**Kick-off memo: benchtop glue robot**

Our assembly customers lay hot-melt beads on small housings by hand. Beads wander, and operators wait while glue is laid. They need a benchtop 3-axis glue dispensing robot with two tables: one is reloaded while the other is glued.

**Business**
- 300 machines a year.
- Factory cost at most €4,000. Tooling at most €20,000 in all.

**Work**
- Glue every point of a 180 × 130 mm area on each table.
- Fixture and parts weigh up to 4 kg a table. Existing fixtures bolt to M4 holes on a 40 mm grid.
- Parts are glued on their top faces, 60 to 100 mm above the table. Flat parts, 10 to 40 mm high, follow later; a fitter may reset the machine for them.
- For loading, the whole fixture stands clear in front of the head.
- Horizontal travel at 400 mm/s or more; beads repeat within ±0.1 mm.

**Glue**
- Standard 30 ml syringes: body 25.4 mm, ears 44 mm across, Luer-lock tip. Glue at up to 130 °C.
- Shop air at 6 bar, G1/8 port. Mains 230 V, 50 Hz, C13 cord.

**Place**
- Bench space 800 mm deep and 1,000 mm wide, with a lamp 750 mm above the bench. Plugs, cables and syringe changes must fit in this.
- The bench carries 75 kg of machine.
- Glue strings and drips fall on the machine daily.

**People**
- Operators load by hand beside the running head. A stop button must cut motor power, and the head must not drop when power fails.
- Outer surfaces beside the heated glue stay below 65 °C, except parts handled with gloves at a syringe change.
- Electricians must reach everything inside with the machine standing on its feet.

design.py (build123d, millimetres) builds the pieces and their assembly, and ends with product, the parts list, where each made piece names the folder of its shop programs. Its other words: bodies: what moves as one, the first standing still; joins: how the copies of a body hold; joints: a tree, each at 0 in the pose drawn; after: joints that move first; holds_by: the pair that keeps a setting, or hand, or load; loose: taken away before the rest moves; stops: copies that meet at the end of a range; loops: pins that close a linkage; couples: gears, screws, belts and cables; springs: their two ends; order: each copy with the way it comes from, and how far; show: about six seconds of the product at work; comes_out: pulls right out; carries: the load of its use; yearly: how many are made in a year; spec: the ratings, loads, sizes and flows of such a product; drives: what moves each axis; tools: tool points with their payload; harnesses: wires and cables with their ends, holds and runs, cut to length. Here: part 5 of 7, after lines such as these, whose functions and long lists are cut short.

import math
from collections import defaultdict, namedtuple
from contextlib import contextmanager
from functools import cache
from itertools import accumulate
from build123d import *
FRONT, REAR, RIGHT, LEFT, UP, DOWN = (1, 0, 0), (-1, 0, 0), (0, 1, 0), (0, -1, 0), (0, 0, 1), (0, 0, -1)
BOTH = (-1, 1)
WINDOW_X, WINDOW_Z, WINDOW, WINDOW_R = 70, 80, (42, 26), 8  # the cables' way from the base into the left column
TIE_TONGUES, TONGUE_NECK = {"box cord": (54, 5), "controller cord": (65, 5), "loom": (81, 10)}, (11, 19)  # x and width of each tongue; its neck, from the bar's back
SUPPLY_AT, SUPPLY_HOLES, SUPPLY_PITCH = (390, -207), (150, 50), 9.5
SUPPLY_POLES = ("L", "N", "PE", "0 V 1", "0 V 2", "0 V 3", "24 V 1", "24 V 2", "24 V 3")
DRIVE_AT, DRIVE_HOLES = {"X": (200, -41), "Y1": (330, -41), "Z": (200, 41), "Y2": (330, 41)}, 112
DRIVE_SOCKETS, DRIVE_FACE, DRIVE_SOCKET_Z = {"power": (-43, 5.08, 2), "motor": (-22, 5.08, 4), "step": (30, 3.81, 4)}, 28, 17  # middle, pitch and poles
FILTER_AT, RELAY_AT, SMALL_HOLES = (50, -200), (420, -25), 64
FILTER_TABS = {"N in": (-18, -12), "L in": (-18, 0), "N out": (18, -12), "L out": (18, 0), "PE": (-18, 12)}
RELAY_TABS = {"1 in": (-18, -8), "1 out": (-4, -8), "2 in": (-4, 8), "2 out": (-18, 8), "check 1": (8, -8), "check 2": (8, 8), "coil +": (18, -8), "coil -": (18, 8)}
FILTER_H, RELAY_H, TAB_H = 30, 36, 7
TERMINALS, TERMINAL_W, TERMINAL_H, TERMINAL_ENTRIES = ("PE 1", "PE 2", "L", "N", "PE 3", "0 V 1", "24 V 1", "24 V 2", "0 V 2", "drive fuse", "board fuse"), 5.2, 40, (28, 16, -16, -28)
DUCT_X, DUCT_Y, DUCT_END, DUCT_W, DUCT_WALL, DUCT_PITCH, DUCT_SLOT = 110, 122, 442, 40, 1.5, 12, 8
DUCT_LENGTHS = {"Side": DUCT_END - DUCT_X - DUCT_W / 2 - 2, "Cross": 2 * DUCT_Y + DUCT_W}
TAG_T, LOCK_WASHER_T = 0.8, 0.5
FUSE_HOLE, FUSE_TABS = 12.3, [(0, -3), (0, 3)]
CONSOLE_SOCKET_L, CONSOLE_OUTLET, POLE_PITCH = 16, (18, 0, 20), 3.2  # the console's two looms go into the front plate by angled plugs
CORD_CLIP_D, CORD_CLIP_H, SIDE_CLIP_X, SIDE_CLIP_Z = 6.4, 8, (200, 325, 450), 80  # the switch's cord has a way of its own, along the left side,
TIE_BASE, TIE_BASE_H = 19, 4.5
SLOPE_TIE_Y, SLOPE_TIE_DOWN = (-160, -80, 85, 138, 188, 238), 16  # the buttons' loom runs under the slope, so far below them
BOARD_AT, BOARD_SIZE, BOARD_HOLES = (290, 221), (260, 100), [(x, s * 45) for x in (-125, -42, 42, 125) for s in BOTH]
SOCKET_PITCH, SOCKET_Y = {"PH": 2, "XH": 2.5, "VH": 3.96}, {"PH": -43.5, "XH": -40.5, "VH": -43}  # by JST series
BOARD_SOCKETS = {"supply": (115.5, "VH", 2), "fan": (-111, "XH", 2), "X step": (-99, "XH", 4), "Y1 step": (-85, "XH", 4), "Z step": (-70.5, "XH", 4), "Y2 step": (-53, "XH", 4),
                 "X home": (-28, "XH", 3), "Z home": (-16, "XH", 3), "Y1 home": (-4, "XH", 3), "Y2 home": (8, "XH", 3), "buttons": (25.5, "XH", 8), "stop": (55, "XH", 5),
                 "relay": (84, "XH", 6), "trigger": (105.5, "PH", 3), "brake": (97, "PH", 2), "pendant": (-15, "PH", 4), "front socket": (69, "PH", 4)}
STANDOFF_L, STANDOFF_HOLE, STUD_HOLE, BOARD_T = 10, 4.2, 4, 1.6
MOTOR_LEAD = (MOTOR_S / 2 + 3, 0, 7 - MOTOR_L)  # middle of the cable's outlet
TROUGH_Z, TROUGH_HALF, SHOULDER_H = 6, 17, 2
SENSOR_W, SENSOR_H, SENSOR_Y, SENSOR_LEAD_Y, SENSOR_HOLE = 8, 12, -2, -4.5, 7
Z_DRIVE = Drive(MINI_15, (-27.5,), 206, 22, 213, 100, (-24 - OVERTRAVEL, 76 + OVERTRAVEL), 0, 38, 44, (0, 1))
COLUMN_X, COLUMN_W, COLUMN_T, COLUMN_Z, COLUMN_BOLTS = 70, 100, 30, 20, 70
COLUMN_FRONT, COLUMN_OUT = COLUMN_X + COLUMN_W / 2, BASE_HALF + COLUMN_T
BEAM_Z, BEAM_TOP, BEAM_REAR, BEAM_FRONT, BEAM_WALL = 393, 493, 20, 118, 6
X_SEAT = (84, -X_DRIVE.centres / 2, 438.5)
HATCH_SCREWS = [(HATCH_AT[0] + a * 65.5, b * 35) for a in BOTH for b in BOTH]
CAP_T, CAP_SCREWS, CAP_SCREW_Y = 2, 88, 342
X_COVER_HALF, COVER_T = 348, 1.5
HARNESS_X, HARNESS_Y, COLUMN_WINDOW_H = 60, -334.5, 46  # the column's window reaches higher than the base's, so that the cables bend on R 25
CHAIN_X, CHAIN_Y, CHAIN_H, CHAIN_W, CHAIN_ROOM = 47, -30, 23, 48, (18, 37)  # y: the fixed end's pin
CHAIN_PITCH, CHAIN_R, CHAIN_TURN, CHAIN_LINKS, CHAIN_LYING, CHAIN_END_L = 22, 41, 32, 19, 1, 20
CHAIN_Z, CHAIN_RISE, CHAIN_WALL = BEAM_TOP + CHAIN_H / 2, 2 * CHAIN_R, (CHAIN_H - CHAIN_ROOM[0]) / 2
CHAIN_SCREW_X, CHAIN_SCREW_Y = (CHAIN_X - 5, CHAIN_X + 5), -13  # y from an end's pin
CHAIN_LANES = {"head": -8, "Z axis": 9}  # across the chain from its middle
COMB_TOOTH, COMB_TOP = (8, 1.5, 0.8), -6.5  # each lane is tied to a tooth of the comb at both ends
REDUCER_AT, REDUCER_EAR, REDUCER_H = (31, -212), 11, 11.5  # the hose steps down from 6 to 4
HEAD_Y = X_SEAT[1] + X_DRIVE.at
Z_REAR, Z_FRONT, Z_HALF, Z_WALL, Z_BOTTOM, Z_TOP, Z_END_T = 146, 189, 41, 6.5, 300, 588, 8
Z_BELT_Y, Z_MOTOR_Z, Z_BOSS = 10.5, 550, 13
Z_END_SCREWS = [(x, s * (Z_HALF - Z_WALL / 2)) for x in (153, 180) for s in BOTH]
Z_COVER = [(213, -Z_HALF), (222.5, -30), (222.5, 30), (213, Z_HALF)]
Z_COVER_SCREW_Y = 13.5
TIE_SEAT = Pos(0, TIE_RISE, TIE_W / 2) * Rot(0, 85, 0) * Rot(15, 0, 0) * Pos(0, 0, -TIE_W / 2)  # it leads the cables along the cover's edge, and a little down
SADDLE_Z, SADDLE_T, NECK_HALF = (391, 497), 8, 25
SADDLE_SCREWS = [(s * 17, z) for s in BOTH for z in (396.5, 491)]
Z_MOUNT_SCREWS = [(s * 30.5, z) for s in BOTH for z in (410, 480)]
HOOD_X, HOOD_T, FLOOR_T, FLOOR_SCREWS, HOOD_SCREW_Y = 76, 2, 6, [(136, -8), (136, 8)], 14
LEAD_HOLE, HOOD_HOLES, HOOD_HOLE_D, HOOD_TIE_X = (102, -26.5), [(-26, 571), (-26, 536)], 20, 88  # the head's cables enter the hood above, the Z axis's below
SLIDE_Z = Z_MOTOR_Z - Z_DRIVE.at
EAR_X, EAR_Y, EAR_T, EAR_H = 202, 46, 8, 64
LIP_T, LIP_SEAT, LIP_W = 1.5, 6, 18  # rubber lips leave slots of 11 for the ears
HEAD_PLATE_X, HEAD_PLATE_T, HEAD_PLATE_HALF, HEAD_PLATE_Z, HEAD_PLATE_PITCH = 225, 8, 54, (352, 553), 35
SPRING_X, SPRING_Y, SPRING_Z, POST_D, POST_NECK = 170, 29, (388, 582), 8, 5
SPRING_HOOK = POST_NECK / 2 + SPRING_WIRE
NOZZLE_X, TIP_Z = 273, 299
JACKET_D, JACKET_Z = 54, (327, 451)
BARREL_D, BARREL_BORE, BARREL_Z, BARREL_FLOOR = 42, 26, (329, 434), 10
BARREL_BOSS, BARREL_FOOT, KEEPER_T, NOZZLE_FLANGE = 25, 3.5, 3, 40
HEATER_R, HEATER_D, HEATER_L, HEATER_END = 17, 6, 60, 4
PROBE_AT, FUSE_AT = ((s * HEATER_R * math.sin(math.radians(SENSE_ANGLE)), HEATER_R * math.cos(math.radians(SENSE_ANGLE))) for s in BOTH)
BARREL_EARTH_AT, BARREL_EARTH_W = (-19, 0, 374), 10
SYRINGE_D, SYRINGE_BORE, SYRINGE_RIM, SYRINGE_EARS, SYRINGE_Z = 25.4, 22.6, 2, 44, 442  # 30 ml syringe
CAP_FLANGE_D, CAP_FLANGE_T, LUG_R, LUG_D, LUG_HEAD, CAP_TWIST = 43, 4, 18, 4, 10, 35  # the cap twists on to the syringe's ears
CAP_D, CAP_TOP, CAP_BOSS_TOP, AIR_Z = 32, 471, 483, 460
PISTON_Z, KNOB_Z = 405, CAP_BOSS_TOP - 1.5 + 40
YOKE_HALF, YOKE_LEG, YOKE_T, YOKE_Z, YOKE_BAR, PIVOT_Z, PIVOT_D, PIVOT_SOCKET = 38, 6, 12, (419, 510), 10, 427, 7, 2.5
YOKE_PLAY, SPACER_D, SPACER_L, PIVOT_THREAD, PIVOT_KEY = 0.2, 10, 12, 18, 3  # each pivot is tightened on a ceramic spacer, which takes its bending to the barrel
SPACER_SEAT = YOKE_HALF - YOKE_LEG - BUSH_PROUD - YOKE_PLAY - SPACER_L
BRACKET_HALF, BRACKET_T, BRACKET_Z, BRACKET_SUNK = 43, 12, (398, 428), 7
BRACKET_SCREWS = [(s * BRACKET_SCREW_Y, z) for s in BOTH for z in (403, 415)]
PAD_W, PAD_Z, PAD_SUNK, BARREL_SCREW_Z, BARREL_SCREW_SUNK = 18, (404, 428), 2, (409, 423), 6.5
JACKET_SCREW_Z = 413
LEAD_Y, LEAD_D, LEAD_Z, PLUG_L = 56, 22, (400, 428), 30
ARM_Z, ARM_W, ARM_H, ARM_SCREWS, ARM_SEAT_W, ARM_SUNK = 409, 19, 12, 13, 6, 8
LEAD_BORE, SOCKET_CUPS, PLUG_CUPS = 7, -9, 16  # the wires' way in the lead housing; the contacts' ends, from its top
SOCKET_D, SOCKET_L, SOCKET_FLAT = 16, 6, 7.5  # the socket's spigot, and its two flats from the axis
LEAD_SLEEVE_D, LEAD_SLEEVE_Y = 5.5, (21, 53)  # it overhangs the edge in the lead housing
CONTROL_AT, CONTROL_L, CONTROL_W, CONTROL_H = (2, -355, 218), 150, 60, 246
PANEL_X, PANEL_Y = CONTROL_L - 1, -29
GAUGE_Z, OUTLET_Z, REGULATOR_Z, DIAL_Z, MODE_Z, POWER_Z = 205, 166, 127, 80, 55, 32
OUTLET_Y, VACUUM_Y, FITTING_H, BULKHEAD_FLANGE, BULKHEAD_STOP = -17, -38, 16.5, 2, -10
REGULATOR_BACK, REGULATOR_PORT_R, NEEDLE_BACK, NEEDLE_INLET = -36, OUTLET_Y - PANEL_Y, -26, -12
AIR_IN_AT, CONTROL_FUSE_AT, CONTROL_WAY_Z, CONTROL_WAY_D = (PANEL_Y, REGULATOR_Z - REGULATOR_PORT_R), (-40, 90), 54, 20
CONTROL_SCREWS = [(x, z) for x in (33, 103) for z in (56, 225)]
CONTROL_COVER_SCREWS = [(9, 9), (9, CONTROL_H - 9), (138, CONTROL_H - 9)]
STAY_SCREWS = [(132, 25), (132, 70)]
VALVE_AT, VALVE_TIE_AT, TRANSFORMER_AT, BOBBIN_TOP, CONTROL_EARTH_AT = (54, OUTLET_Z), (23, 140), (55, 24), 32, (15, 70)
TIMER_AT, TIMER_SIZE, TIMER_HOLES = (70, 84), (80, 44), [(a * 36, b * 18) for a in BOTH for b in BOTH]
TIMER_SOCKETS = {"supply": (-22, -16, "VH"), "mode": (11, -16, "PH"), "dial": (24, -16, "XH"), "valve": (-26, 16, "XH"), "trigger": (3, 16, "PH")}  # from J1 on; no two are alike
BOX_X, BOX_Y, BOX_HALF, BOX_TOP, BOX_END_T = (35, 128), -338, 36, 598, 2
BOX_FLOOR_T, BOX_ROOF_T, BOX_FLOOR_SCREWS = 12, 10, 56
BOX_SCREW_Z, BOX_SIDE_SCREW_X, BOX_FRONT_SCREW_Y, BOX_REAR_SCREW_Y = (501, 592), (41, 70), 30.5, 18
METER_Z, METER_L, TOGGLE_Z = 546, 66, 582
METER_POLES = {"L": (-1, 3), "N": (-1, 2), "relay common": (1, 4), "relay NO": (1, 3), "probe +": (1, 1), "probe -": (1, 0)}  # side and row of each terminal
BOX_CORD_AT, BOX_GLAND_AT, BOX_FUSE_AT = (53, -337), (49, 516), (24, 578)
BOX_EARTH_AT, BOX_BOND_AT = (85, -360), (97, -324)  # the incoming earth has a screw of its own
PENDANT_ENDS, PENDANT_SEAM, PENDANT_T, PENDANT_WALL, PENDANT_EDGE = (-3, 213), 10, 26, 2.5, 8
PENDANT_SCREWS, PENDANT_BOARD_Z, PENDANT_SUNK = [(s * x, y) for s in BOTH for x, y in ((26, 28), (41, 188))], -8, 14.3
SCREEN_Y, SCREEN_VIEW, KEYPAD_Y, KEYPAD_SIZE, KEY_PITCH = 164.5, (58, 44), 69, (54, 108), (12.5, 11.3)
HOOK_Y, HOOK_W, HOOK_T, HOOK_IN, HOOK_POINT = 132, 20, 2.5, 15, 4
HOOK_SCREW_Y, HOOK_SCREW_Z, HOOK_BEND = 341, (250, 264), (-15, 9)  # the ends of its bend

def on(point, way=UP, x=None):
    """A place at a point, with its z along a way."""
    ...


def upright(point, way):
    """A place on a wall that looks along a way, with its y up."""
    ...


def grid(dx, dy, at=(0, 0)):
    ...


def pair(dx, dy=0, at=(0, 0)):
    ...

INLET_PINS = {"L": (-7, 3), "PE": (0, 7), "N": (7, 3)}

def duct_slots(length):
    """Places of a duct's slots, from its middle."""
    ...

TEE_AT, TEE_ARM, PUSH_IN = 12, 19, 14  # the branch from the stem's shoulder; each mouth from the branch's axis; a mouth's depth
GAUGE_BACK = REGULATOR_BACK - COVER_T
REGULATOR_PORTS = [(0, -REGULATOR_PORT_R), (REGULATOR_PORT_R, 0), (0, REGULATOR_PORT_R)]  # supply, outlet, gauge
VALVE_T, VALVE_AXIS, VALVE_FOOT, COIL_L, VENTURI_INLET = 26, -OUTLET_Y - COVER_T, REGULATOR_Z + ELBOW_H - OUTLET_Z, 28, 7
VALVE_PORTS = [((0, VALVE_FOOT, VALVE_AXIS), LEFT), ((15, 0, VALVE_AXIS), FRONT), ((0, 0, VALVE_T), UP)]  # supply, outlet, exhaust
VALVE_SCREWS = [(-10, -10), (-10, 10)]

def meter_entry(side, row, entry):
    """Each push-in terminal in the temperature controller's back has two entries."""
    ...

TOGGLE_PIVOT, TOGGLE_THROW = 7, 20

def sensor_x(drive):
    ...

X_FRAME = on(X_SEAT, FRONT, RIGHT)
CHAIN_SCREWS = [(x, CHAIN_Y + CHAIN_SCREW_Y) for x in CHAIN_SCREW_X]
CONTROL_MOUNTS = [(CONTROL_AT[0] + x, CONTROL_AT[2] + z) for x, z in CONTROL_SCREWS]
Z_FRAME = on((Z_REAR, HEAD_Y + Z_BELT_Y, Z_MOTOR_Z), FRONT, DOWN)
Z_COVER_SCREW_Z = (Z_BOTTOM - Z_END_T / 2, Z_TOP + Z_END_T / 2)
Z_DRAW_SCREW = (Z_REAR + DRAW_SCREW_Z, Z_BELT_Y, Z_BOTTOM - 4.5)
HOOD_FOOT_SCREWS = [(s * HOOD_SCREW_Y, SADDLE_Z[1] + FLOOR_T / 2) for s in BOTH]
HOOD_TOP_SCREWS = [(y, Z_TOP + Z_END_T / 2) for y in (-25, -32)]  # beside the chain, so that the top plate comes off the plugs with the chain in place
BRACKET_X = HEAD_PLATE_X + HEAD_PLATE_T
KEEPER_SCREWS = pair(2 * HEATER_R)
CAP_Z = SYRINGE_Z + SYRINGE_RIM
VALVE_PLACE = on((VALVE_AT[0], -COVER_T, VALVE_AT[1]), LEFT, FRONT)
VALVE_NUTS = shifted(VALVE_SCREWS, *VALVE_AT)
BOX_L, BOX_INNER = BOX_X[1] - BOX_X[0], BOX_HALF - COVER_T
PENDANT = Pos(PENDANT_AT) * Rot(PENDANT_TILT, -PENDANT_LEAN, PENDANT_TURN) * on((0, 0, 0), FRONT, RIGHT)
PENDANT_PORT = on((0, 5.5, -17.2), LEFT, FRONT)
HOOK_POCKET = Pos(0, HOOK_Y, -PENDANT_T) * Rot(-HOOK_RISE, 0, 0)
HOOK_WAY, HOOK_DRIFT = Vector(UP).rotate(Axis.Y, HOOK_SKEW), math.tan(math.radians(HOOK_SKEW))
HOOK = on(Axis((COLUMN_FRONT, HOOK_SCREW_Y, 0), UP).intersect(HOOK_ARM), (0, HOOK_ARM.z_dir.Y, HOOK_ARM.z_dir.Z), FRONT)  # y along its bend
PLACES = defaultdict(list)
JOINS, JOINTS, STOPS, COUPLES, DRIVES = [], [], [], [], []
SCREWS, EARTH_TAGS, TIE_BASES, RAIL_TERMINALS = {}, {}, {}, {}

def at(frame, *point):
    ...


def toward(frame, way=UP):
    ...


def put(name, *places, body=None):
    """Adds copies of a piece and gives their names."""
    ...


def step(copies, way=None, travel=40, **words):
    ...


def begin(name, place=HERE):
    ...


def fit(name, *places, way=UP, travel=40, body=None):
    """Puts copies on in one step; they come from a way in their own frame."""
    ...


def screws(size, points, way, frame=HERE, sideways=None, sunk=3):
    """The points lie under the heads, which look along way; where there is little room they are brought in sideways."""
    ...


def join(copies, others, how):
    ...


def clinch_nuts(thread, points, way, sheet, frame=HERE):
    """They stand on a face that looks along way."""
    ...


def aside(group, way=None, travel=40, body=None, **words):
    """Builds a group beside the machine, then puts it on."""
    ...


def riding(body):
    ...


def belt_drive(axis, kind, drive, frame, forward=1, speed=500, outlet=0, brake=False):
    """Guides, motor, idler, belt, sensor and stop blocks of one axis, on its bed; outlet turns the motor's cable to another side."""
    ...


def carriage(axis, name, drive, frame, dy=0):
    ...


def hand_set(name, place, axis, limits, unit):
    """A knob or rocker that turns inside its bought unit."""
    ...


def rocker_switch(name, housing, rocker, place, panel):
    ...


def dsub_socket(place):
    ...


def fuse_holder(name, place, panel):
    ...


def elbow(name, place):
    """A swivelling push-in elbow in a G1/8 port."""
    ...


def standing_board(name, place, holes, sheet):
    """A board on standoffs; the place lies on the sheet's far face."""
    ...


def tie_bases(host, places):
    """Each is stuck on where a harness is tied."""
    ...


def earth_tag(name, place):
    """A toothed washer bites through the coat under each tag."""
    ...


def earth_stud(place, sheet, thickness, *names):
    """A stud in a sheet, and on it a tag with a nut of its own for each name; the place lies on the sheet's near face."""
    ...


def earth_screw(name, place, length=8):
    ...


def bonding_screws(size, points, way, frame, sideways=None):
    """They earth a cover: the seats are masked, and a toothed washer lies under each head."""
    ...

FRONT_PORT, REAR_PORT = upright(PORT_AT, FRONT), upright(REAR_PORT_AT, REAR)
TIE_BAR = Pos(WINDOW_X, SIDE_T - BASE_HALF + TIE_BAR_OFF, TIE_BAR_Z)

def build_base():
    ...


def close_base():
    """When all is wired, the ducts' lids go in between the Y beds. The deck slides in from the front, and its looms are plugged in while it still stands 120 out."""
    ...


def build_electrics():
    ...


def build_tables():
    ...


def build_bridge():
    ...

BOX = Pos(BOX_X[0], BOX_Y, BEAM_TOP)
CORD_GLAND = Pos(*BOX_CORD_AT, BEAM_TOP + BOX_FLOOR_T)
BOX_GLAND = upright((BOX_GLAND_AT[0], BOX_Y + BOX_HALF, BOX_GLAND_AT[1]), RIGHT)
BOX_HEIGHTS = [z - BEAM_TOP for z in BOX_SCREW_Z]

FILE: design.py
def build_temperature_box():
    """Its back and its outer side stay off until it is wired."""
    fit("Box floor", BOX)
    screws("Cap M4x16", [(COLUMN_X + x, -CAP_SCREW_Y, BEAM_TOP + BOX_FLOOR_T - 4.5) for x, _ in pair(BOX_FLOOR_SCREWS)], UP)
    fit("Cord gland", CORD_GLAND)
    earth_screw("box", on((*BOX_EARTH_AT, BEAM_TOP + BOX_FLOOR_T), UP, FRONT))
    bond = on((*BOX_BOND_AT, BEAM_TOP + BOX_FLOOR_T), UP, REAR)
    for name, turn in (("to heater", 0), ("to box back", 50), ("to box front", 70)):
        bond = earth_tag(name, bond * Rot(0, 0, turn))
    screws("Button M4x10", [(0, 0, 0)], UP, bond)
    with aside("box front", FRONT, 80):
        begin("Box front", BOX * upright((BOX_L - BOX_END_T, 0, 0), FRONT))
        meter, toggle = (BOX * upright((BOX_L, 0, z - BEAM_TOP), FRONT) for z in (METER_Z, TOGGLE_Z))
        case = step(put("Temperature controller", meter) + put("Temperature display", meter), FRONT, 80)[:1]
        join(fit("Controller clip", meter, way=DOWN, travel=80), case, "clamp")
        seat = toggle * Pos(0, 0, -BOX_END_T - LOCK_WASHER_T)
        lever = seat * Pos(0, 0, TOGGLE_PIVOT) * Rot(0, TOGGLE_THROW / 2, 0)
        fit("Earth lug", seat * Rot(0, 0, 180), way=DOWN)
        switch = step(put("Heater switch", seat) + put("Heater switch lever", lever, body="heater switch") + put("Heater switch contacts", seat), REAR)
        hand_set("heater switch", lever * Pos(0, 0, -1), LEFT, [0, TOGGLE_THROW], switch[:2])
        fit("Heater switch nut", toggle)
    fit("Box roof", BOX * Pos(0, 0, BOX_TOP - BEAM_TOP - BOX_ROOF_T))
    screws("Button M3x8", [(BOX_L, s * BOX_FRONT_SCREW_Y, z) for s in BOTH for z in BOX_HEIGHTS], FRONT, BOX)
    with aside("box gland side", RIGHT, 15):
        begin("Box gland side", BOX * upright((0, BOX_HALF, 0), LEFT))
        fit("Box gland", BOX_GLAND)
        fit("Box gland nut", BOX_GLAND * on((0, 0, -COVER_T), DOWN))
    box_side_screws(RIGHT)


def box_side_screws(way):
    bonding_screws("Button M3x8", [(x - BOX_X[0], way[1] * BOX_HALF, z) for x in BOX_SIDE_SCREW_X for z in BOX_HEIGHTS], way, BOX)


def close_bridge():
    """The temperature box and the beam's hatch are shut over their wires."""
    with aside("box back", REAR, 40):
        back = begin("Box back", BOX * upright((BOX_END_T, 0, 0), REAR))
        earth_stud(BOX * on((BOX_END_T, -BOX_FUSE_AT[0], BOX_FUSE_AT[1] - BEAM_TOP), FRONT, DOWN), back, BOX_END_T, "box back")
        fuse_holder("Heater fuse", BOX * upright((0, BOX_FUSE_AT[0], BOX_FUSE_AT[1] - BEAM_TOP), REAR), BOX_END_T)
    screws("Button M3x8", [(0, s * BOX_REAR_SCREW_Y, z) for s in BOTH for z in BOX_HEIGHTS], REAR, BOX)
    fit("Box side", BOX * upright((0, -BOX_INNER, 0), LEFT), travel=15)
    box_side_screws(LEFT)
    hatch = X_FRAME * Pos(0, 0, BEAM_REAR - X_SEAT[0] - COVER_T)
    fit("Motor hatch", hatch, way=DOWN)
    screws("Button M3x6", [(x, y, 0) for x, y in HATCH_SCREWS], DOWN, hatch)


MIDDLE = Pos(0, HEAD_Y)  # of the head


def build_z_axis():
    with riding("X slide"):
        fit("Saddle", MIDDLE * Pos(Z_REAR, 0, SADDLE_Z[0]), way=FRONT)
        screws("Cap M4x20", [(Z_REAR - 6, y, z) for y, z in SADDLE_SCREWS], FRONT, MIDDLE)
        fit("Motor floor", MIDDLE * Pos(Z_REAR, 0, SADDLE_Z[1]))
        screws("Cap M4x12", [(x, y, SADDLE_Z[1] + FLOOR_T) for x, y in FLOOR_SCREWS], UP, MIDDLE)
        housing = fit("Z housing", Z_FRAME)
        screws("Cap M4x20", [(Z_REAR + Z_BOSS, y, z) for y, z in Z_MOUNT_SCREWS], FRONT, MIDDLE)
        belt_drive("Z", "Z", Z_DRIVE, Z_FRAME, forward=-1, speed=300, outlet=-90, brake=True)
        fit("Spring post", MIDDLE * on((Z_REAR + Z_BOSS, SPRING_Y, SPRING_Z[1]), FRONT))
        join(fit("Dust lip", *[MIDDLE * Pos(Z_FRONT - LIP_SEAT, s * (Z_HALF - Z_WALL + LIP_T / 2), Z_BOTTOM) for s in BOTH], way=FRONT), housing, "glue")
        with riding("Z slide"):
            carriage("Z", "Z carriage", Z_DRIVE, Z_FRAME, Z_BELT_Y)
        fit("Z spring", MIDDLE * Pos(SPRING_X, SPRING_Y, SPRING_Z[0] - SPRING_HOOK), travel=180)
        with aside("motor hood", UP, 110):
            hood = begin("Motor hood", MIDDLE * Pos(HOOD_X, 0, SADDLE_Z[1]))
            tie_bases(hood, {"hood": MIDDLE * on((HOOD_TIE_X, HOOD_T - Z_HALF - 1, HOOD_HOLES[1][1]), RIGHT, FRONT)})
            fit("Hood grommet", *[MIDDLE * on((HOOD_X - HOOD_T, *p), REAR) for p in HOOD_HOLES])
        hood_screws(HOOD_FOOT_SCREWS)


def hood_screws(points):
    screws("Button M3x8", [(HOOD_X - HOOD_T, *p) for p in points], REAR, MIDDLE)


def close_z_axis():
    """The top plate shuts the hood once the motor and the sensor are plugged in."""
    nose = Z_COVER[1][0]
    with riding("X slide"):
        for name, z, face, way in (("Z bottom plate", Z_BOTTOM - Z_END_T, Z_BOTTOM - Z_END_T, DOWN), ("Z top plate", Z_TOP, Z_TOP + Z_END_T, UP)):
            fit(name, MIDDLE * Pos(Z_REAR, 0, z), way=way)
            screws("Button M3x16", [(x, y, face) for x, y in Z_END_SCREWS], way, MIDDLE)
        screws("Cap M3x16", [Z_DRAW_SCREW], DOWN, MIDDLE)
        fit("Top grommet", MIDDLE * Pos(*LEAD_HOLE, Z_TOP + Z_END_T))
        hood_screws(HOOD_TOP_SCREWS)
        fit("Z cover", MIDDLE * Pos(nose, 0, Z_BOTTOM), way=FRONT)
        seat, *others = [(nose, s * Z_COVER_SCREW_Y, z) for z in Z_COVER_SCREW_Z[::-1] for s in BOTH]
        screws("Button M3x8", others, FRONT, MIDDLE)
        mount = fit("Tie mount", MIDDLE * upright(seat, FRONT))
        screws("Button M3x10", [(nose + 2, *seat[1:])], FRONT, MIDDLE)
        join(step(put("Cable tie", MIDDLE * upright(seat, FRONT) * TIE_SEAT), in_place="tied"), mount, "tie")
    with riding("Z slide"):
        plate = MIDDLE * upright((HEAD_PLATE_X, 0, SLIDE_Z), FRONT)
        fit("Head plate", plate)
        screws("Cap M4x12", [(x, y, HEAD_PLATE_T - 4.5) for x, y in grid(2 * EAR_Y, HEAD_PLATE_PITCH)], UP, plate)


def chain_line(lying):
    """The cable chain's pins, on a straight of this length, a half circle and the straight back."""
    def point(s):
        a = min(max(s - lying, 0) / CHAIN_R, math.pi)
        return Vector(lying + CHAIN_R * math.sin(a) - abs(s - lying - a * CHAIN_R), CHAIN_R * (1 - math.cos(a)))

    s, pins = 0, [point(0)]
    for _ in range(CHAIN_LINKS):
        while (short := CHAIN_PITCH - (point(s) - pins[-1]).length) > 1e-6:
            s += short
        pins.append(point(s))
    return pins


@cache
def chain_angles(travel):
    """The bend at each pin, with the head so far from home."""
    lying = CHAIN_PITCH
    while abs(short := HEAD_Y + travel - CHAIN_Y - (pins := chain_line(lying))[-1].X) > 1e-4:
        lying += short / 2
    headings = [0, *[(b - a).get_angle(Vector(FRONT)) for a, b in zip(pins, pins[1:])], 180]
    return [b - a for a, b in zip(headings, headings[1:])]


CHAIN_START = upright((CHAIN_X, CHAIN_Y, CHAIN_Z), FRONT)
CHAIN_PINS = list(accumulate(chain_angles(0)[1:], lambda pin, angle: pin * Pos(CHAIN_PITCH, 0) * Rot(0, 0, angle), initial=CHAIN_START))
CHAIN_BODIES = ["frame" if k < CHAIN_LYING else f"chain link {k + 1}" for k in range(CHAIN_LINKS)]  # the first link never leaves the beam, and counts as frame


def build_chain():
    fit("Hose reducer", Pos(*REDUCER_AT, BEAM_TOP))
    screws("Button M3x8", [(REDUCER_EAR, 0, 3)], UP, Pos(*REDUCER_AT, BEAM_TOP))
    with aside("cable chain", REAR, 80):
        begin("Chain fixed end", CHAIN_START)
        for name, pin, body in zip([*["Chain link"] * CHAIN_LINKS, "Chain moving end"], CHAIN_PINS, [*CHAIN_BODIES, "X slide"]):
            step(put(name, pin, body=body), in_place="opened")
    screws("Button M4x10", [(x, y, BEAM_TOP + CHAIN_WALL) for x, y in CHAIN_SCREWS], UP, sideways=(-80, 0, 0))
    tab = BEAM_TOP + CHAIN_RISE + CHAIN_H
    with riding("X slide"):
        screws("Button M4x8", [(x, CHAIN_SCREW_Y, tab + HOOD_T) for x in CHAIN_SCREW_X], UP, MIDDLE)
        fit("Nut M4", *[MIDDLE * on((x, CHAIN_SCREW_Y, tab - CHAIN_WALL), DOWN) for x in CHAIN_SCREW_X], travel=25)
    for before, body, pin, angle in list(zip(["frame", *CHAIN_BODIES], CHAIN_BODIES, CHAIN_PINS, chain_angles(0)))[CHAIN_LYING:]:
        JOINTS.append({"name": body, "type": "hinge", "on": before, "moves": body, "at": at(pin, 0, 0, 0), "axis": FRONT, "range": [-angle, CHAIN_TURN - angle], "limp": True})


HOLDER = MIDDLE * Pos(NOZZLE_X, 0)
ELBOW = HOLDER * on((CAP_D / 2 - 2.2, 0, AIR_Z), FRONT, (0, 1, -1.4))

def build_holder():
    base, foot, socket = HOLDER * Pos(0, 0, BARREL_Z[0]), HOLDER * Pos(0, 0, BARREL_Z[0] + BARREL_FOOT), HOLDER * Pos(0, LEAD_Y, LEAD_Z[1])
    with aside("holder", FRONT, 40, "Z slide"):
        begin("Barrel", base)
        earth_screw("barrel", HOLDER * on(BARREL_EARTH_AT, REAR, UP), 6)
        step(put("Heater", foot * Pos(0, HEATER_R)) + put("Heater end", foot * Pos(0, HEATER_R, HEATER_L - HEATER_END)), DOWN, 80)
        for name, p in (("Temperature probe", PROBE_AT), ("Thermal fuse", FUSE_AT)):
            fit(name, foot * Pos(p), way=DOWN, travel=80)
        fit("Heater keeper", foot * on((0, 0, 0), DOWN, FRONT))
        screws("Countersunk M3x10", [(x, y, -KEEPER_T) for x, y in KEEPER_SCREWS], DOWN, foot)
        fit("Nozzle", base, way=DOWN)
        step(put("Lagging", HOLDER * Pos(0, 0, JACKET_Z[0])), in_place="wound")
        fit("Jacket", HOLDER * Pos(0, 0, JACKET_Z[0]), travel=130)
        screws("Button M4x12", [(0, -JACKET_D / 2, JACKET_SCREW_Z)], LEFT, HOLDER)
        step(put("Nozzle felt", HOLDER * Pos(0, 0, JACKET_Z[0])), in_place="wound")
        join(fit("Nozzle cone", HOLDER * Pos(0, 0, JACKET_Z[0]), way=DOWN), ["Jacket-1"], "snap")
        fit("Heat pad", HOLDER * Pos(0, 0, PAD_Z[0]), way=REAR)
        fit("Holder bracket", MIDDLE * upright((BRACKET_X, 0, BRACKET_Z[0]), FRONT), way=DOWN)
        screws("Cap M4x20", [(BRACKET_X + BARREL_SCREW_SUNK, 0, z) for z in BARREL_SCREW_Z], REAR, MIDDLE)
        with aside("syringe", UP, 160):
            syringe = begin("Syringe", HOLDER * Pos(0, 0, SYRINGE_Z) * Rot(0, 0, CAP_TWIST))
            join(fit("Syringe piston", HOLDER * Pos(0, 0, PISTON_Z), travel=60), syringe, "press")  # its lip grips the bore, and the air slides it down as the glue is used
            join(fit("Tip", HOLDER * Pos(0, 0, TIP_Z), way=DOWN), syringe, "press")  # the Luer lock draws the cones together
            with aside("air cap", UP, 30, turn={"at": at(HOLDER, 0, 0, CAP_Z), "axis": UP, "angle": CAP_TWIST}):
                begin("Air cap", HOLDER * Pos(0, 0, CAP_Z))
                fit("Cap seal", HOLDER * Pos(0, 0, CAP_Z - 6), way=DOWN, travel=15)
                fit("Cap lug", *[HOLDER * on((0, s * LUG_R, CAP_Z), DOWN) for s in BOTH], travel=20)
                elbow("Elbow", ELBOW)
        for s in BOTH:
            fit("Yoke spacer", HOLDER * on((0, s * SPACER_SEAT, PIVOT_Z), (0, s, 0)), travel=15)
        yoke = fit("Yoke", HOLDER * Pos(0, 0, PIVOT_Z), way=FRONT, travel=60, body="yoke")
        for s in BOTH:
            fit("Yoke pivot", HOLDER * on((0, s * (SPACER_SEAT + SPACER_L), PIVOT_Z), (0, s, 0)), travel=26)
            join(fit("Yoke bush", HOLDER * on((0, s * YOKE_HALF, PIVOT_Z), (0, s, 0)), travel=15, body="yoke"), yoke, "press")
        fit("Clamp knob", HOLDER * Pos(0, 0, KNOB_Z), body="clamp knob")
        arm = fit("Lead arm", HOLDER * Pos(0, 0, ARM_Z), way=RIGHT)
        join(fit("Lead sleeve", HOLDER * on((0, LEAD_SLEEVE_Y[0], ARM_Z), RIGHT)), arm, "press")  # pushed in by hand
        with aside("lead housing", RIGHT):  # made up on the leads, whose spare 25 then go back into the barrel's waist
            begin("Lead housing", HOLDER * Pos(0, LEAD_Y, LEAD_Z[0]))
            step(put("Lead socket", socket) + put("Lead socket insert", socket * Pos(0, 0, SOCKET_CUPS)), UP)
            for way in (RIGHT, REAR):
                screws("Set M3x4", [Vector(way) * (SOCKET_FLAT + 4) - (0, 0, SOCKET_L / 2)], way, socket)
        screws("Cap M3x45", [(x, LEAD_Y + LEAD_D / 2 - ARM_SUNK, ARM_Z) for x, _ in pair(ARM_SCREWS)], RIGHT, HOLDER)
    with riding("Z slide"):
        screws("Cap M4x12", [(BRACKET_X + BRACKET_T - BRACKET_SUNK, y, z) for y, z in BRACKET_SCREWS], FRONT, MIDDLE, (0, 0, -140), BRACKET_SUNK)
        step(put("Lead plug", socket) + put("Lead plug insert", socket * Pos(0, 0, -SOCKET_CUPS)), UP)
        fit("Lead gland", socket * Pos(0, 0, PLUG_L))


CONTROL = Pos(CONTROL_AT)
CONTROL_GLAND = CONTROL * on((HARNESS_X - CONTROL_AT[0], -COVER_T, CONTROL_WAY_Z), LEFT, UP)
AIR_INLET, AIR_EXHAUST = (CONTROL * upright((0, *p), REAR) for p in (AIR_IN_AT, (VACUUM_Y, OUTLET_Z)))


def on_panel(z, out=0, y=PANEL_Y):
    return CONTROL * upright((PANEL_X + out, y, z), FRONT)


AIR_OUTLET, NEEDLE_VALVE = on_panel(OUTLET_Z, 0, OUTLET_Y), on_panel(OUTLET_Z, -COVER_T, VACUUM_Y)
REGULATOR_IN, REGULATOR_OUT, REGULATOR_TAP = (on_panel(REGULATOR_Z, -COVER_T) * on((x, y, REGULATOR_BACK), DOWN, RIGHT) for x, y in REGULATOR_PORTS)
VALVE_IN, VALVE_OUT, VALVE_EXHAUST = (CONTROL * VALVE_PLACE * on(point, way, x) for (point, way), x in zip(VALVE_PORTS, (FRONT, UP, FRONT)))
VALVE_COIL, GAUGE_PORT = CONTROL * VALVE_PLACE * on((0, 15, VALVE_AXIS), RIGHT, FRONT), on_panel(GAUGE_Z) * on((0, 0, GAUGE_BACK), DOWN, LEFT)
BRANCH = Vector(0, VACUUM_Y + NEEDLE_INLET, OUTLET_Z) - Vector(0, *AIR_IN_AT)  # the tube from the tee to the needle valve's elbow
AIR_TEE = on(at(REGULATOR_IN, 0, 0, FITTING_H + 3), REAR, BRANCH)
STEM_ELBOW = on(Vector(at(AIR_TEE, 0, 0, TEE_AT)) + BRANCH, REAR, -BRANCH)


def fit_air_parts():
    behind = on((0, 0, -COVER_T), DOWN)
    with aside("regulator", REAR, 55):
        regulator = step(put("Regulator", on_panel(REGULATOR_Z, -COVER_T)) + put("Regulator knob", on_panel(REGULATOR_Z, 20 - COVER_T), body="pressure knob"))
        hand_set("pressure knob", on_panel(REGULATOR_Z, 22), DOWN, [-1080, 1080], regulator)
        fittings = fit("Air fitting", REGULATOR_IN, REGULATOR_OUT)
        elbow("Air elbow", REGULATOR_TAP)
    fit("Regulator nut", on_panel(REGULATOR_Z))
    join(fit("Air tee", AIR_TEE, travel=18), fittings[:1], "press")  # the fitting's collet grips its stem
    dial = on_panel(GAUGE_Z) * Rot(0, 0, 90)
    gauge = step(put("Gauge", dial) + put("Gauge dial", dial) + put("Gauge lens", dial) + put("Gauge pointer", dial * Rot(0, 0, 225)), FRONT, 50)
    join(gauge[2:], gauge[:1], "press")  # the pointer stays at zero
    fit("Gauge nut", dial * behind)
    elbow("Air elbow", GAUGE_PORT)
    for place in (AIR_OUTLET, AIR_INLET):
        fit("Bulkhead", place)
        fit("Bulkhead nut", place * behind, travel=24)
    port = AIR_OUTLET * Pos(0, 0, BULKHEAD_FLANGE)
    outlet = step(put("Outlet fitting", port) + put("Outlet collar", port * Pos(0, 0, FITTING_H)), FRONT)
    join(outlet[1:], outlet[:1], "press")  # the collar slides to let the hose go
    needle = step(put("Needle valve", NEEDLE_VALVE) + put("Needle valve spindle", NEEDLE_VALVE, body="vacuum knob"), REAR, 23.5)
    hand_set("vacuum knob", NEEDLE_VALVE, UP, [-360, 1080], needle)  # the spindle also rises on its thread
    fit("Needle valve nut", NEEDLE_VALVE * Pos(0, 0, COVER_T))
    join(fit("Vacuum knob", NEEDLE_VALVE * Pos(0, 0, 11), body="vacuum knob"), needle[1:], "press")
    with aside("valve", path=[(-6, 0, 0), (0, -60, 0)]):
        step(put("Air valve", CONTROL * VALVE_PLACE) + put("Valve coil", VALVE_COIL) + put("Coil nut", VALVE_COIL * Pos(0, 0, COIL_L)))
        elbow("Air elbow", VALVE_IN)
        fit("Air fitting", VALVE_OUT)
        fit("Venturi", VALVE_EXHAUST)
    screws("Cap M3x30", [(x, y, VALVE_T) for x, y in VALVE_SCREWS], UP, CONTROL * VALVE_PLACE)
    fit("Bulkhead nut", AIR_EXHAUST * behind, travel=24)  # over the venturi's tube, on to which the bulkhead is then pushed
    fit("Bulkhead", AIR_EXHAUST)
    fit("Silencer", AIR_EXHAUST * Pos(0, 0, BULKHEAD_FLANGE))
    join(fit("Stem elbow", STEM_ELBOW, travel=16), needle[:1], "press")  # the valve's collet grips its stem


def build_dispense_controller():
    fit("Controller spacer", *[on((x, -COLUMN_OUT, z), LEFT) for x, z in CONTROL_MOUNTS])
    with aside("dispense controller", LEFT, 40):
        chassis = begin("Controller chassis", CONTROL)
        clinch_nuts(3, [(x, -COVER_T, z) for x, z in CONTROL_COVER_SCREWS], LEFT, chassis, CONTROL)
        clinch_nuts(3, [(x, 0, z) for x, z in VALVE_NUTS], RIGHT, chassis, CONTROL)
        fit("Controller stay", CONTROL, way=RIGHT)
        screws("Button M4x8", [(x, -COVER_T, z) for x, z in STAY_SCREWS], LEFT, CONTROL)
        fit("Controller gland", CONTROL_GLAND)
        fit("Controller gland nut", CONTROL_GLAND * on((0, 0, -COVER_T), DOWN))
        earth_stud(CONTROL * on((CONTROL_EARTH_AT[0], -COVER_T, CONTROL_EARTH_AT[1]), LEFT, DOWN), chassis, COVER_T, "controller")
        standing_board("Timer board", CONTROL * upright((TIMER_AT[0], 0, TIMER_AT[1]), LEFT), TIMER_HOLES, chassis)
        transformer = CONTROL * upright((TRANSFORMER_AT[0], -COVER_T, TRANSFORMER_AT[1]), LEFT)
        step(put("Transformer", transformer) + put("Transformer coil", transformer), LEFT, 60)
        screws("Button M4x8", [(x, 0, -COVER_T) for x, _ in pair(SMALL_HOLES)], DOWN, transformer)
        fit("Nut M4", *[transformer * Pos(x, 0, 1.5) for x, _ in pair(SMALL_HOLES)])
        tie_bases(chassis, {"valve": CONTROL * on((VALVE_TIE_AT[0], -COVER_T, VALVE_TIE_AT[1]), LEFT, DOWN)})
        fit_air_parts()
        fuse_holder("Controller fuse", CONTROL * upright((0, *CONTROL_FUSE_AT), REAR), COVER_T)
        timer = step(put("Time potentiometer", on_panel(DIAL_Z, -COVER_T)) + put("Potentiometer shaft", on_panel(DIAL_Z, -COVER_T - 3), body="time knob"), REAR, 20)
        hand_set("time knob", on_panel(DIAL_Z), DOWN, [-150, 150], timer)
        fit("Potentiometer nut", on_panel(DIAL_Z))
        join(fit("Time knob", on_panel(DIAL_Z, 4), body="time knob"), timer[1:], "press")
        for z, name in ((MODE_Z, "Mode"), (POWER_Z, "Power")):
            rocker_switch(f"{name.lower()} switch", "Controller switch", f"{name} rocker", on_panel(z), chassis)
        join(fit("Controller rim", on_panel(0, y=0)), chassis, "glue")
    screws("Cap M5x16", [(x, -COVER_T, z) for x, z in CONTROL_SCREWS], LEFT, CONTROL)
    fit("Controller cover", CONTROL, way=REAR, travel=CONTROL_L + 20)
    for x, z in CONTROL_COVER_SCREWS:
        bonding_screws("Button M3x6", [(x, COVER_T, z)], RIGHT, CONTROL, sideways=(math.copysign(60, x - CONTROL_L / 2), 0, 0))


def build_pendant():
    fit("Pendant hook", HOOK, way=FRONT)
    screws("Button M4x10", [(COLUMN_FRONT + HOOK_T, HOOK_SCREW_Y, z) for z in HOOK_SCREW_Z], FRONT)
    with aside("pendant", toward(PENDANT * HOOK_POCKET, HOOK_WAY), 60, "pendant"):
        front = begin("Pendant front", PENDANT)
        keypad = fit("Keypad", PENDANT * Pos(0, KEYPAD_Y, -0.6))
        join(fit("Pendant bezel", PENDANT) + keypad, front, "glue")
        with aside("pendant board", toward(PENDANT, DOWN), 20):
            board = begin("Pendant board", PENDANT * Pos(0, 0, PENDANT_BOARD_Z - BOARD_T))
            join(fit("Screen", PENDANT * Pos(0, SCREEN_Y, PENDANT_BOARD_Z)) + keypad, board, "solder")
        with aside("pendant back", toward(PENDANT, DOWN), 40):
            begin("Pendant back", PENDANT)
            dsub_socket(PENDANT * PENDANT_PORT)
            nuts = put("Nut M3", *[PENDANT * PENDANT_PORT * on((x, 0, -PENDANT_WALL), DOWN, RIGHT) for x, _ in pair(25)])
            step(nuts, path=[toward(PENDANT, (0, 10, 0)), toward(PENDANT, (0, 0, 30))])
        screws("Tapping 2.9x9.5", [(x, y, PENDANT_SUNK - PENDANT_T) for x, y in PENDANT_SCREWS], DOWN, PENDANT)
        fit("D-sub plug", PENDANT * PENDANT_PORT * Pos(0, 0, 7))
    for port in (FRONT_PORT, REAR_PORT):
        fit("D-sub plug", port * Pos(0, 0, 7))


for build in (build_base, build_electrics, build_tables, build_bridge, build_temperature_box, build_z_axis, build_chain, close_z_axis, build_holder, close_bridge, build_dispense_controller, close_base, build_pendant):
    build()


# ---------------------------------------------------------------- Harnesses

HARNESSES = []
End = namedtuple("End", "name corner")  # its wires run straight up to the corner, if it has one
LIVE, NEUTRAL, EARTH = (f"0.75 mm2 {colour}" for colour in ("brown", "blue", "green-yellow"))  # 300/500 V
BOND, PLUS, MINUS = (f"1.5 mm2 {colour}" for colour in ("green-yellow", "red", "black"))
MAINS_A, SUPPLY_A, HEATER_A, CONTROL_A = 1.5, 0.9, 0.55, 0.05  # at 230 V
DRIVE_A, PHASE_A, BOARD_A, BRAKE_A, COIL_A, VALVE_A, PORT_A, SIGNAL_A = 1.5, 2.8, 0.7, 0.21, 0.08, 0.13, 0.15, 0.02
MAINS_CORD, SWITCH_CORD = "3x0.75 grey mains cable", "4x0.75 grey mains cable"
SWITCH_CORES = {"L_FILTERED": "brown", "N_FILTERED": "blue", "L": "black", "N": "grey"}  # to the mains switch's tabs, and back
MOTOR_CABLE, SENSOR_CABLE, SENSOR_LEAD_D = "4x0.34 chain cable", "3x0.14 screened chain cable", 3
PHASES = {"A+": "black", "A-": "green", "B+": "red", "B-": "blue"}
BRAKE_CORES, PROBE_CORES = [("SAFE", "brown", BRAKE_A), ("BRAKE_OUT", "white", BRAKE_A)], [("PROBE+", "green", 0), ("PROBE-", "white", 0)]  # net, colour, amps
DSUB_PITCH, DSUB_PINS = (2.77, 2.84), {9: (-1.5, -0.5), 2: (1, 0.5), 3: (0, 0.5), 5: (-2, 0.5)}  # RS-232: 5 V on 9, data from the machine on 2, to it on 3, ground on 5
CHAIN_BUNDLE, LOOM_D = 9, 13.5  # across each lane of the chain, and across the bridge's loom
LOOM_Z = 48  # of the bridge's loom in the ducts


def harness(name, after):
    HARNESSES.append({"name": name, "after": after, "ends": {}, "holds": {}, "runs": [], "wires": [], "cables": []})


def place_of(copy):
    name, number = copy.rsplit("-", 1)
    return PLACES[name][int(number) - 1]


def add_end(name, corner=None, **words):
    HARNESSES[-1]["ends"][name] = words
    return End(name, corner)


def end(name, copy, by, point, out, straight=0, row=None, pins=None, **words):
    """A plug or terminal on a copy, in the copy's own coordinates."""
    place = place_of(copy)
    if row:
        words["row"] = toward(place, row)
    if pins:
        words["pins"] = {str(pin): at(place, *(Vector(point) + Vector(p))) for pin, p in pins.items()}
    corner = at(place, *(Vector(point) + Vector(out) * straight)) if straight else None
    return add_end(name, corner, **{"on": copy, "by": by, "at": at(place, *point), "out": toward(place, out), **words})


def strip(name, point, along):
    """Where a cable's jacket ends."""
    return add_end(name, by="strip", at=list(point), along=list(along))


def hold(name, point, along, **words):
    """Without further words it is a breakout."""
    HARNESSES[-1]["holds"][name] = {**words, "at": list(point), "along": list(along)}
    return name


def tied(base, d):
    place = place_of(TIE_BASES[base])
    return hold(f"{base} tie", at(place, 0, 0, TIE_BASE_H + d / 2), toward(place, FRONT), tie=TIE_BASES[base])


def clipped(number):
    place = PLACES["Cord clip"][number - 1]
    return hold(f"clip {number}", at(place, 0, 0, CORD_CLIP_H), toward(place, FRONT), by=f"Cord clip-{number}")


def on_tie_bar(tongue, d):
    return hold("tie bar", at(TIE_BAR, TIE_TONGUES[tongue][0] - WINDOW_X, sum(TONGUE_NECK) / 2, d / 2), LEFT, tie="Tie bar-1")


def in_gland(name, gland, x=0):
    place = place_of(gland)
    return hold(name, at(place, x, 0, 4), toward(place), by=gland)


def on_combs(lane):
    """The ties at the chain's fixed and moving end."""
    return [hold(f"{kind} comb", at(place_of(f"Chain {kind} end-1"), 0, COMB_TOP + CHAIN_BUNDLE / 2, CHAIN_LANES[lane]), RIGHT, tie=f"Chain {kind} end-1") for kind in ("fixed", "moving")]


def run(first, *way, **words):
    """Ends, holds, free lengths and points in turn."""
    *way, last = way
    via = [*(first if isinstance(first, End) else [first]), *way, *(last[::-1] if isinstance(last, End) else [last])]
    HARNESSES[-1]["runs"].append({"via": [list(item) if isinstance(item, tuple) else item for item in via if item is not None], **words})


def dressed(*way, **words):
    run(*way, dressed=True, **words)


def laid_in(duct, *way, **words):
    """The duct is the one that holds most of the run; a run that has none, as it goes through all three or only crosses one, is dressed into them."""
    run(*way, **({"in": duct} if duct else {"dressed": True}), **words)


def wire(net, a, b, size, amps=0, pins=(1, 1)):
    HARNESSES[-1]["wires"].append([net, f"{a.name}.{pins[0]}", f"{b.name}.{pins[1]}", size, amps])


def lead(net, size, amps, *way, pins=(1, 1)):
    """A single wire, bent by hand from one end to the other."""
    dressed(*way)
    wire(net, way[0], way[-1], size, amps, pins)


def cable(kind, a, b, cores=(), first=(1, 1), **words):
    """Its cores (net, colour, amps) take the pins of each end in turn, from the first on."""
    listed = [[net, str(first[0] + k), str(first[1] + k), colour, amps] for k, (net, colour, amps) in enumerate(cores)]
    HARNESSES[-1]["cables"].append({"kind": kind, "from": a.name, "to": b.name, **({"cores": listed} if cores else {}), **words})


def tails(jacket, size, cores, *ways):
    """A cable's cores go on from the end of its jacket, each along its way to a terminal."""
    for k, ((net, colour, amps), way) in enumerate(zip(cores, ways), 1):
        lead(net, f"{size} mm2 {colour}", amps, jacket, *way, pins=(k, 1))


def hose(d, a, b):
    cable({6: "clear PU hose 6x4", 4: "clear PA12 hose 4x2.5"}[d], a, b, d=d)  # PA12 bears the air cap's warmth


def mains_cores(amps, live="L"):
    return [(live, "brown", amps), ("N", "blue", amps), ("PE", "green-yellow", 0)]


def motor_cores(axis):
    return [(f"{axis}_{phase}", colour, PHASE_A) for phase, colour in PHASES.items()]


def sensor_cores(axis):
    return [("+24V", "brown", SIGNAL_A), (f"{axis}_HOME_IN", "black", SIGNAL_A), ("GND", "blue", SIGNAL_A)]


def into_duct(x, y, lane, z):
    """The corners from a place beside a side duct through its nearest slot; lanes count outward from the duct's middle."""
    middle, side = DUCT_END - DUCT_LENGTHS["Side"] / 2, math.copysign(1, y)
    slot = min((middle + slot for slot in duct_slots(DUCT_LENGTHS["Side"])), key=lambda slot: abs(slot - x))
    return [(slot, side * (DUCT_Y + math.copysign(DUCT_W / 2 + 4, abs(y) - DUCT_Y)), z), (slot, side * (DUCT_Y + lane), z)]


def through_ducts(a, b, lane, z):
    """The corners from a place (x, y) beside a side duct to another, by way of the cross duct if they lie on different sides."""
    across = [(DUCT_X - lane, math.copysign(DUCT_Y + lane, p[1]), z) for p in (a, b)] if a[1] * b[1] < 0 else []
    return [*into_duct(*a, lane, z), *across, *into_duct(*b, lane, z)[::-1]]


def inlet(pin, straight):
    return end(f"inlet {pin}", "Mains inlet-1", "spade 4.8", (*INLET_PINS[pin], -25), DOWN, straight)


def mains_filter(tab, straight):
    copy = "Mains filter-1" if tab == "PE" else f"Filter terminal-{list(FILTER_TABS).index(tab) + 1}"
    return end(f"filter {tab}", "Mains filter-1", "spade 4.8", (*FILTER_TABS[tab], FILTER_H + 3), UP, straight, on=copy)


def relay(tab, straight):
    return end(f"relay {tab}", "Stop relay-1", "spade 4.8", (*RELAY_TABS[tab], RELAY_H + 1), UP, straight)


def tag(name, straight=0):
    washer, copy = EARTH_TAGS[name]
    return end(f"earth {name}", copy, "ring M4", (15, 0, 2), FRONT, straight, on=washer, drawn=copy)


def clamp(terminal, entry, straight):
    """Each spring clamp of a rail terminal takes one wire."""
    return end(f"rail {terminal} {'abcd'[entry]}", RAIL_TERMINALS[terminal], "ferrule", (0, TERMINAL_ENTRIES[entry], TERMINAL_H), UP, straight)


def supply(pole, straight):
    return end(f"supply {pole}", "Power supply-1", "fork M4", (-99, (SUPPLY_POLES.index(pole) - 4) * SUPPLY_PITCH, 18), REAR, straight, UP)


def drive_plug(axis, name):
    x, pitch, poles = DRIVE_SOCKETS[name]
    return end(f"{axis} drive {name}", f"Stepper drive-{list(DRIVE_AT).index(axis) + 1}", f"pluggable {pitch} {poles}", (x, DRIVE_FACE, DRIVE_SOCKET_Z), RIGHT, row=FRONT, keyed=f"marker sleeve {axis}")


def at_drive(axis, name):
    return at(PLACES["Stepper drive"][list(DRIVE_AT).index(axis)], DRIVE_SOCKETS[name][0], DRIVE_FACE, 0)[:2]


def motion(name, **words):
    """Like plugs carry marker sleeves, and their leads are cut to reach their own socket."""
    if sum(socket[1:] == BOARD_SOCKETS[name][1:] for socket in BOARD_SOCKETS.values()) > 1:
        words["keyed"] = f"marker sleeve {name}"
    return add_end(f"board {name}", board="Motion board-1", ref=f"J{list(BOARD_SOCKETS).index(name) + 1}", **words)


def at_board(name):
    x, series, _ = BOARD_SOCKETS[name]
    return BOARD_AT[0] + x, BOARD_AT[1] + SOCKET_Y[series]


def timer(name, **words):
    return add_end(f"timer {name}", board="Timer board-1", ref=f"J{list(TIMER_SOCKETS).index(name) + 1}", **words)


def motor_lead(axis):
    return end(f"{axis} motor", f"Motor case-{BELT_AXES.index(axis) + 1}", "lead", Vector(MOTOR_LEAD) + (3, 0, -2), FRONT)


def sensor_lead(axis, drive, frame):
    """The sensor's end of its lead, and the lead's way along the trough and down through the bed."""
    way = math.copysign(1, drive.lead - sensor_x(drive))
    sensor = end(f"{axis} sensor", f"Home sensor-{BELT_AXES.index(axis) + 1}", "lead", (way * SENSOR_W / 2, SENSOR_LEAD_Y - SENSOR_Y, SENSOR_H - 2), (way, 0, 0))
    return sensor, [at(frame, drive.lead, SENSOR_LEAD_Y, z) for z in (TROUGH_Z + 2, -2)]


BELT_AXES = ("Y1", "Y2", "X", "Z")  # in the order in which they are built
# Latching plug pairs behind the beam's hatch and in the Z motor's hood: kind, piece, place, and the way from the loom to the unit's lead
PLUG_PAIRS = {"X motor": ("Micro-Fit 2x2", "Beam-1", (42.5, -194, 480), RIGHT), "X sensor": ("JST SM 3", "Beam-1", (50, -188, 480), RIGHT),
              "Z motor": ("Micro-Fit 2x3", "Motor hood-1", (124, -284, 543.5), FRONT), "Z sensor": ("JST SM 3", "Motor hood-1", (119, -284, 536), FRONT)}


def paired(unit, on_loom=False, **words):
    by, copy, point, way = PLUG_PAIRS[unit]
    if on_loom:
        words["mates"] = f"{unit} lead.{unit} plug"
    return add_end(f"{unit} plug", on=copy, by=by, at=list(point), out=[-c if on_loom else c for c in way], row=list(UP if way == RIGHT else RIGHT), **words)


def connector(kind, across):
    """The solder cups of a console connector in the front plate, so many across."""
    cups = {k + 1: [(n - (across - 1) / 2) * POLE_PITCH * 4 / across for n in divmod(k, across)] for k in range(across ** 2)}
    return end(f"{kind.lower()} connector", f"{kind} connector-1", "solder", (0, 0, -CONSOLE_SOCKET_L), DOWN, pins=cups)


def console_plug(kind, poles, **words):
    return end(f"{kind.lower()} plug", f"{kind} loom plug-1", f"M17 {poles}", CONSOLE_OUTLET, FRONT, on=f"{kind} connector-1", drawn=f"{kind} loom plug-1", **words)


def dsub_cups(name, number):
    return end(name, f"D-sub socket-{number}", "solder", (0, 0, -9), DOWN, pins={pin: (x * DSUB_PITCH[0], y * DSUB_PITCH[1]) for pin, (x, y) in DSUB_PINS.items()})


def serial_wires(nets, a, b, a_pins, b_pins):
    for net, colour, amps, *pins in zip(nets, ("red", "white", "green", "black"), (PORT_A, SIGNAL_A, SIGNAL_A, PORT_A), a_pins, b_pins):
        wire(net, a, b, f"AWG26 {colour}", amps, pins)


def port_nets(port):
    return "PORT_5V", f"{port}_OUT", f"{port}_IN", "GND"


def fuse(name, pole, straight=0):
    return end(f"fuse {('in', 'out')[pole]}", f"{name}-1", "spade 2.8", (*FUSE_TABS[pole], -27), DOWN, straight)


def meter(pole, entry, straight):
    return end(f"meter {pole} {'ab'[entry]}", "Temperature controller-1", "spring" if "probe" in pole else "ferrule", meter_entry(*METER_POLES[pole], entry), DOWN, straight)


def fitting(name, copy, stop, out):
    return end(name, copy, "fitting", stop, out)


# ---------------------------------------------------------------- Harnesses in the base

LEFT_DUCT, RIGHT_DUCT, CROSS_DUCT = "Side duct-1", "Side duct-2", "Cross duct-1"
TRAY_BUILT, DECK_BUILT = TIE_BASES["rear socket"], TIE_BASES[f"slope {len(SLOPE_TIE_Y)}"]  # both are wired on the bench
DROP_Y, DROP_Z = (-162, -154), 58  # where the wires of the rail terminals' first and second entries pair up on their way down to the duct


def arch(terminal, breakout):
    """A wire rises from its terminal, and comes down into an upright breakout."""
    dressed(terminal, (*HARNESSES[-1]["holds"][breakout]["at"][:2], terminal.corner[2]), breakout)
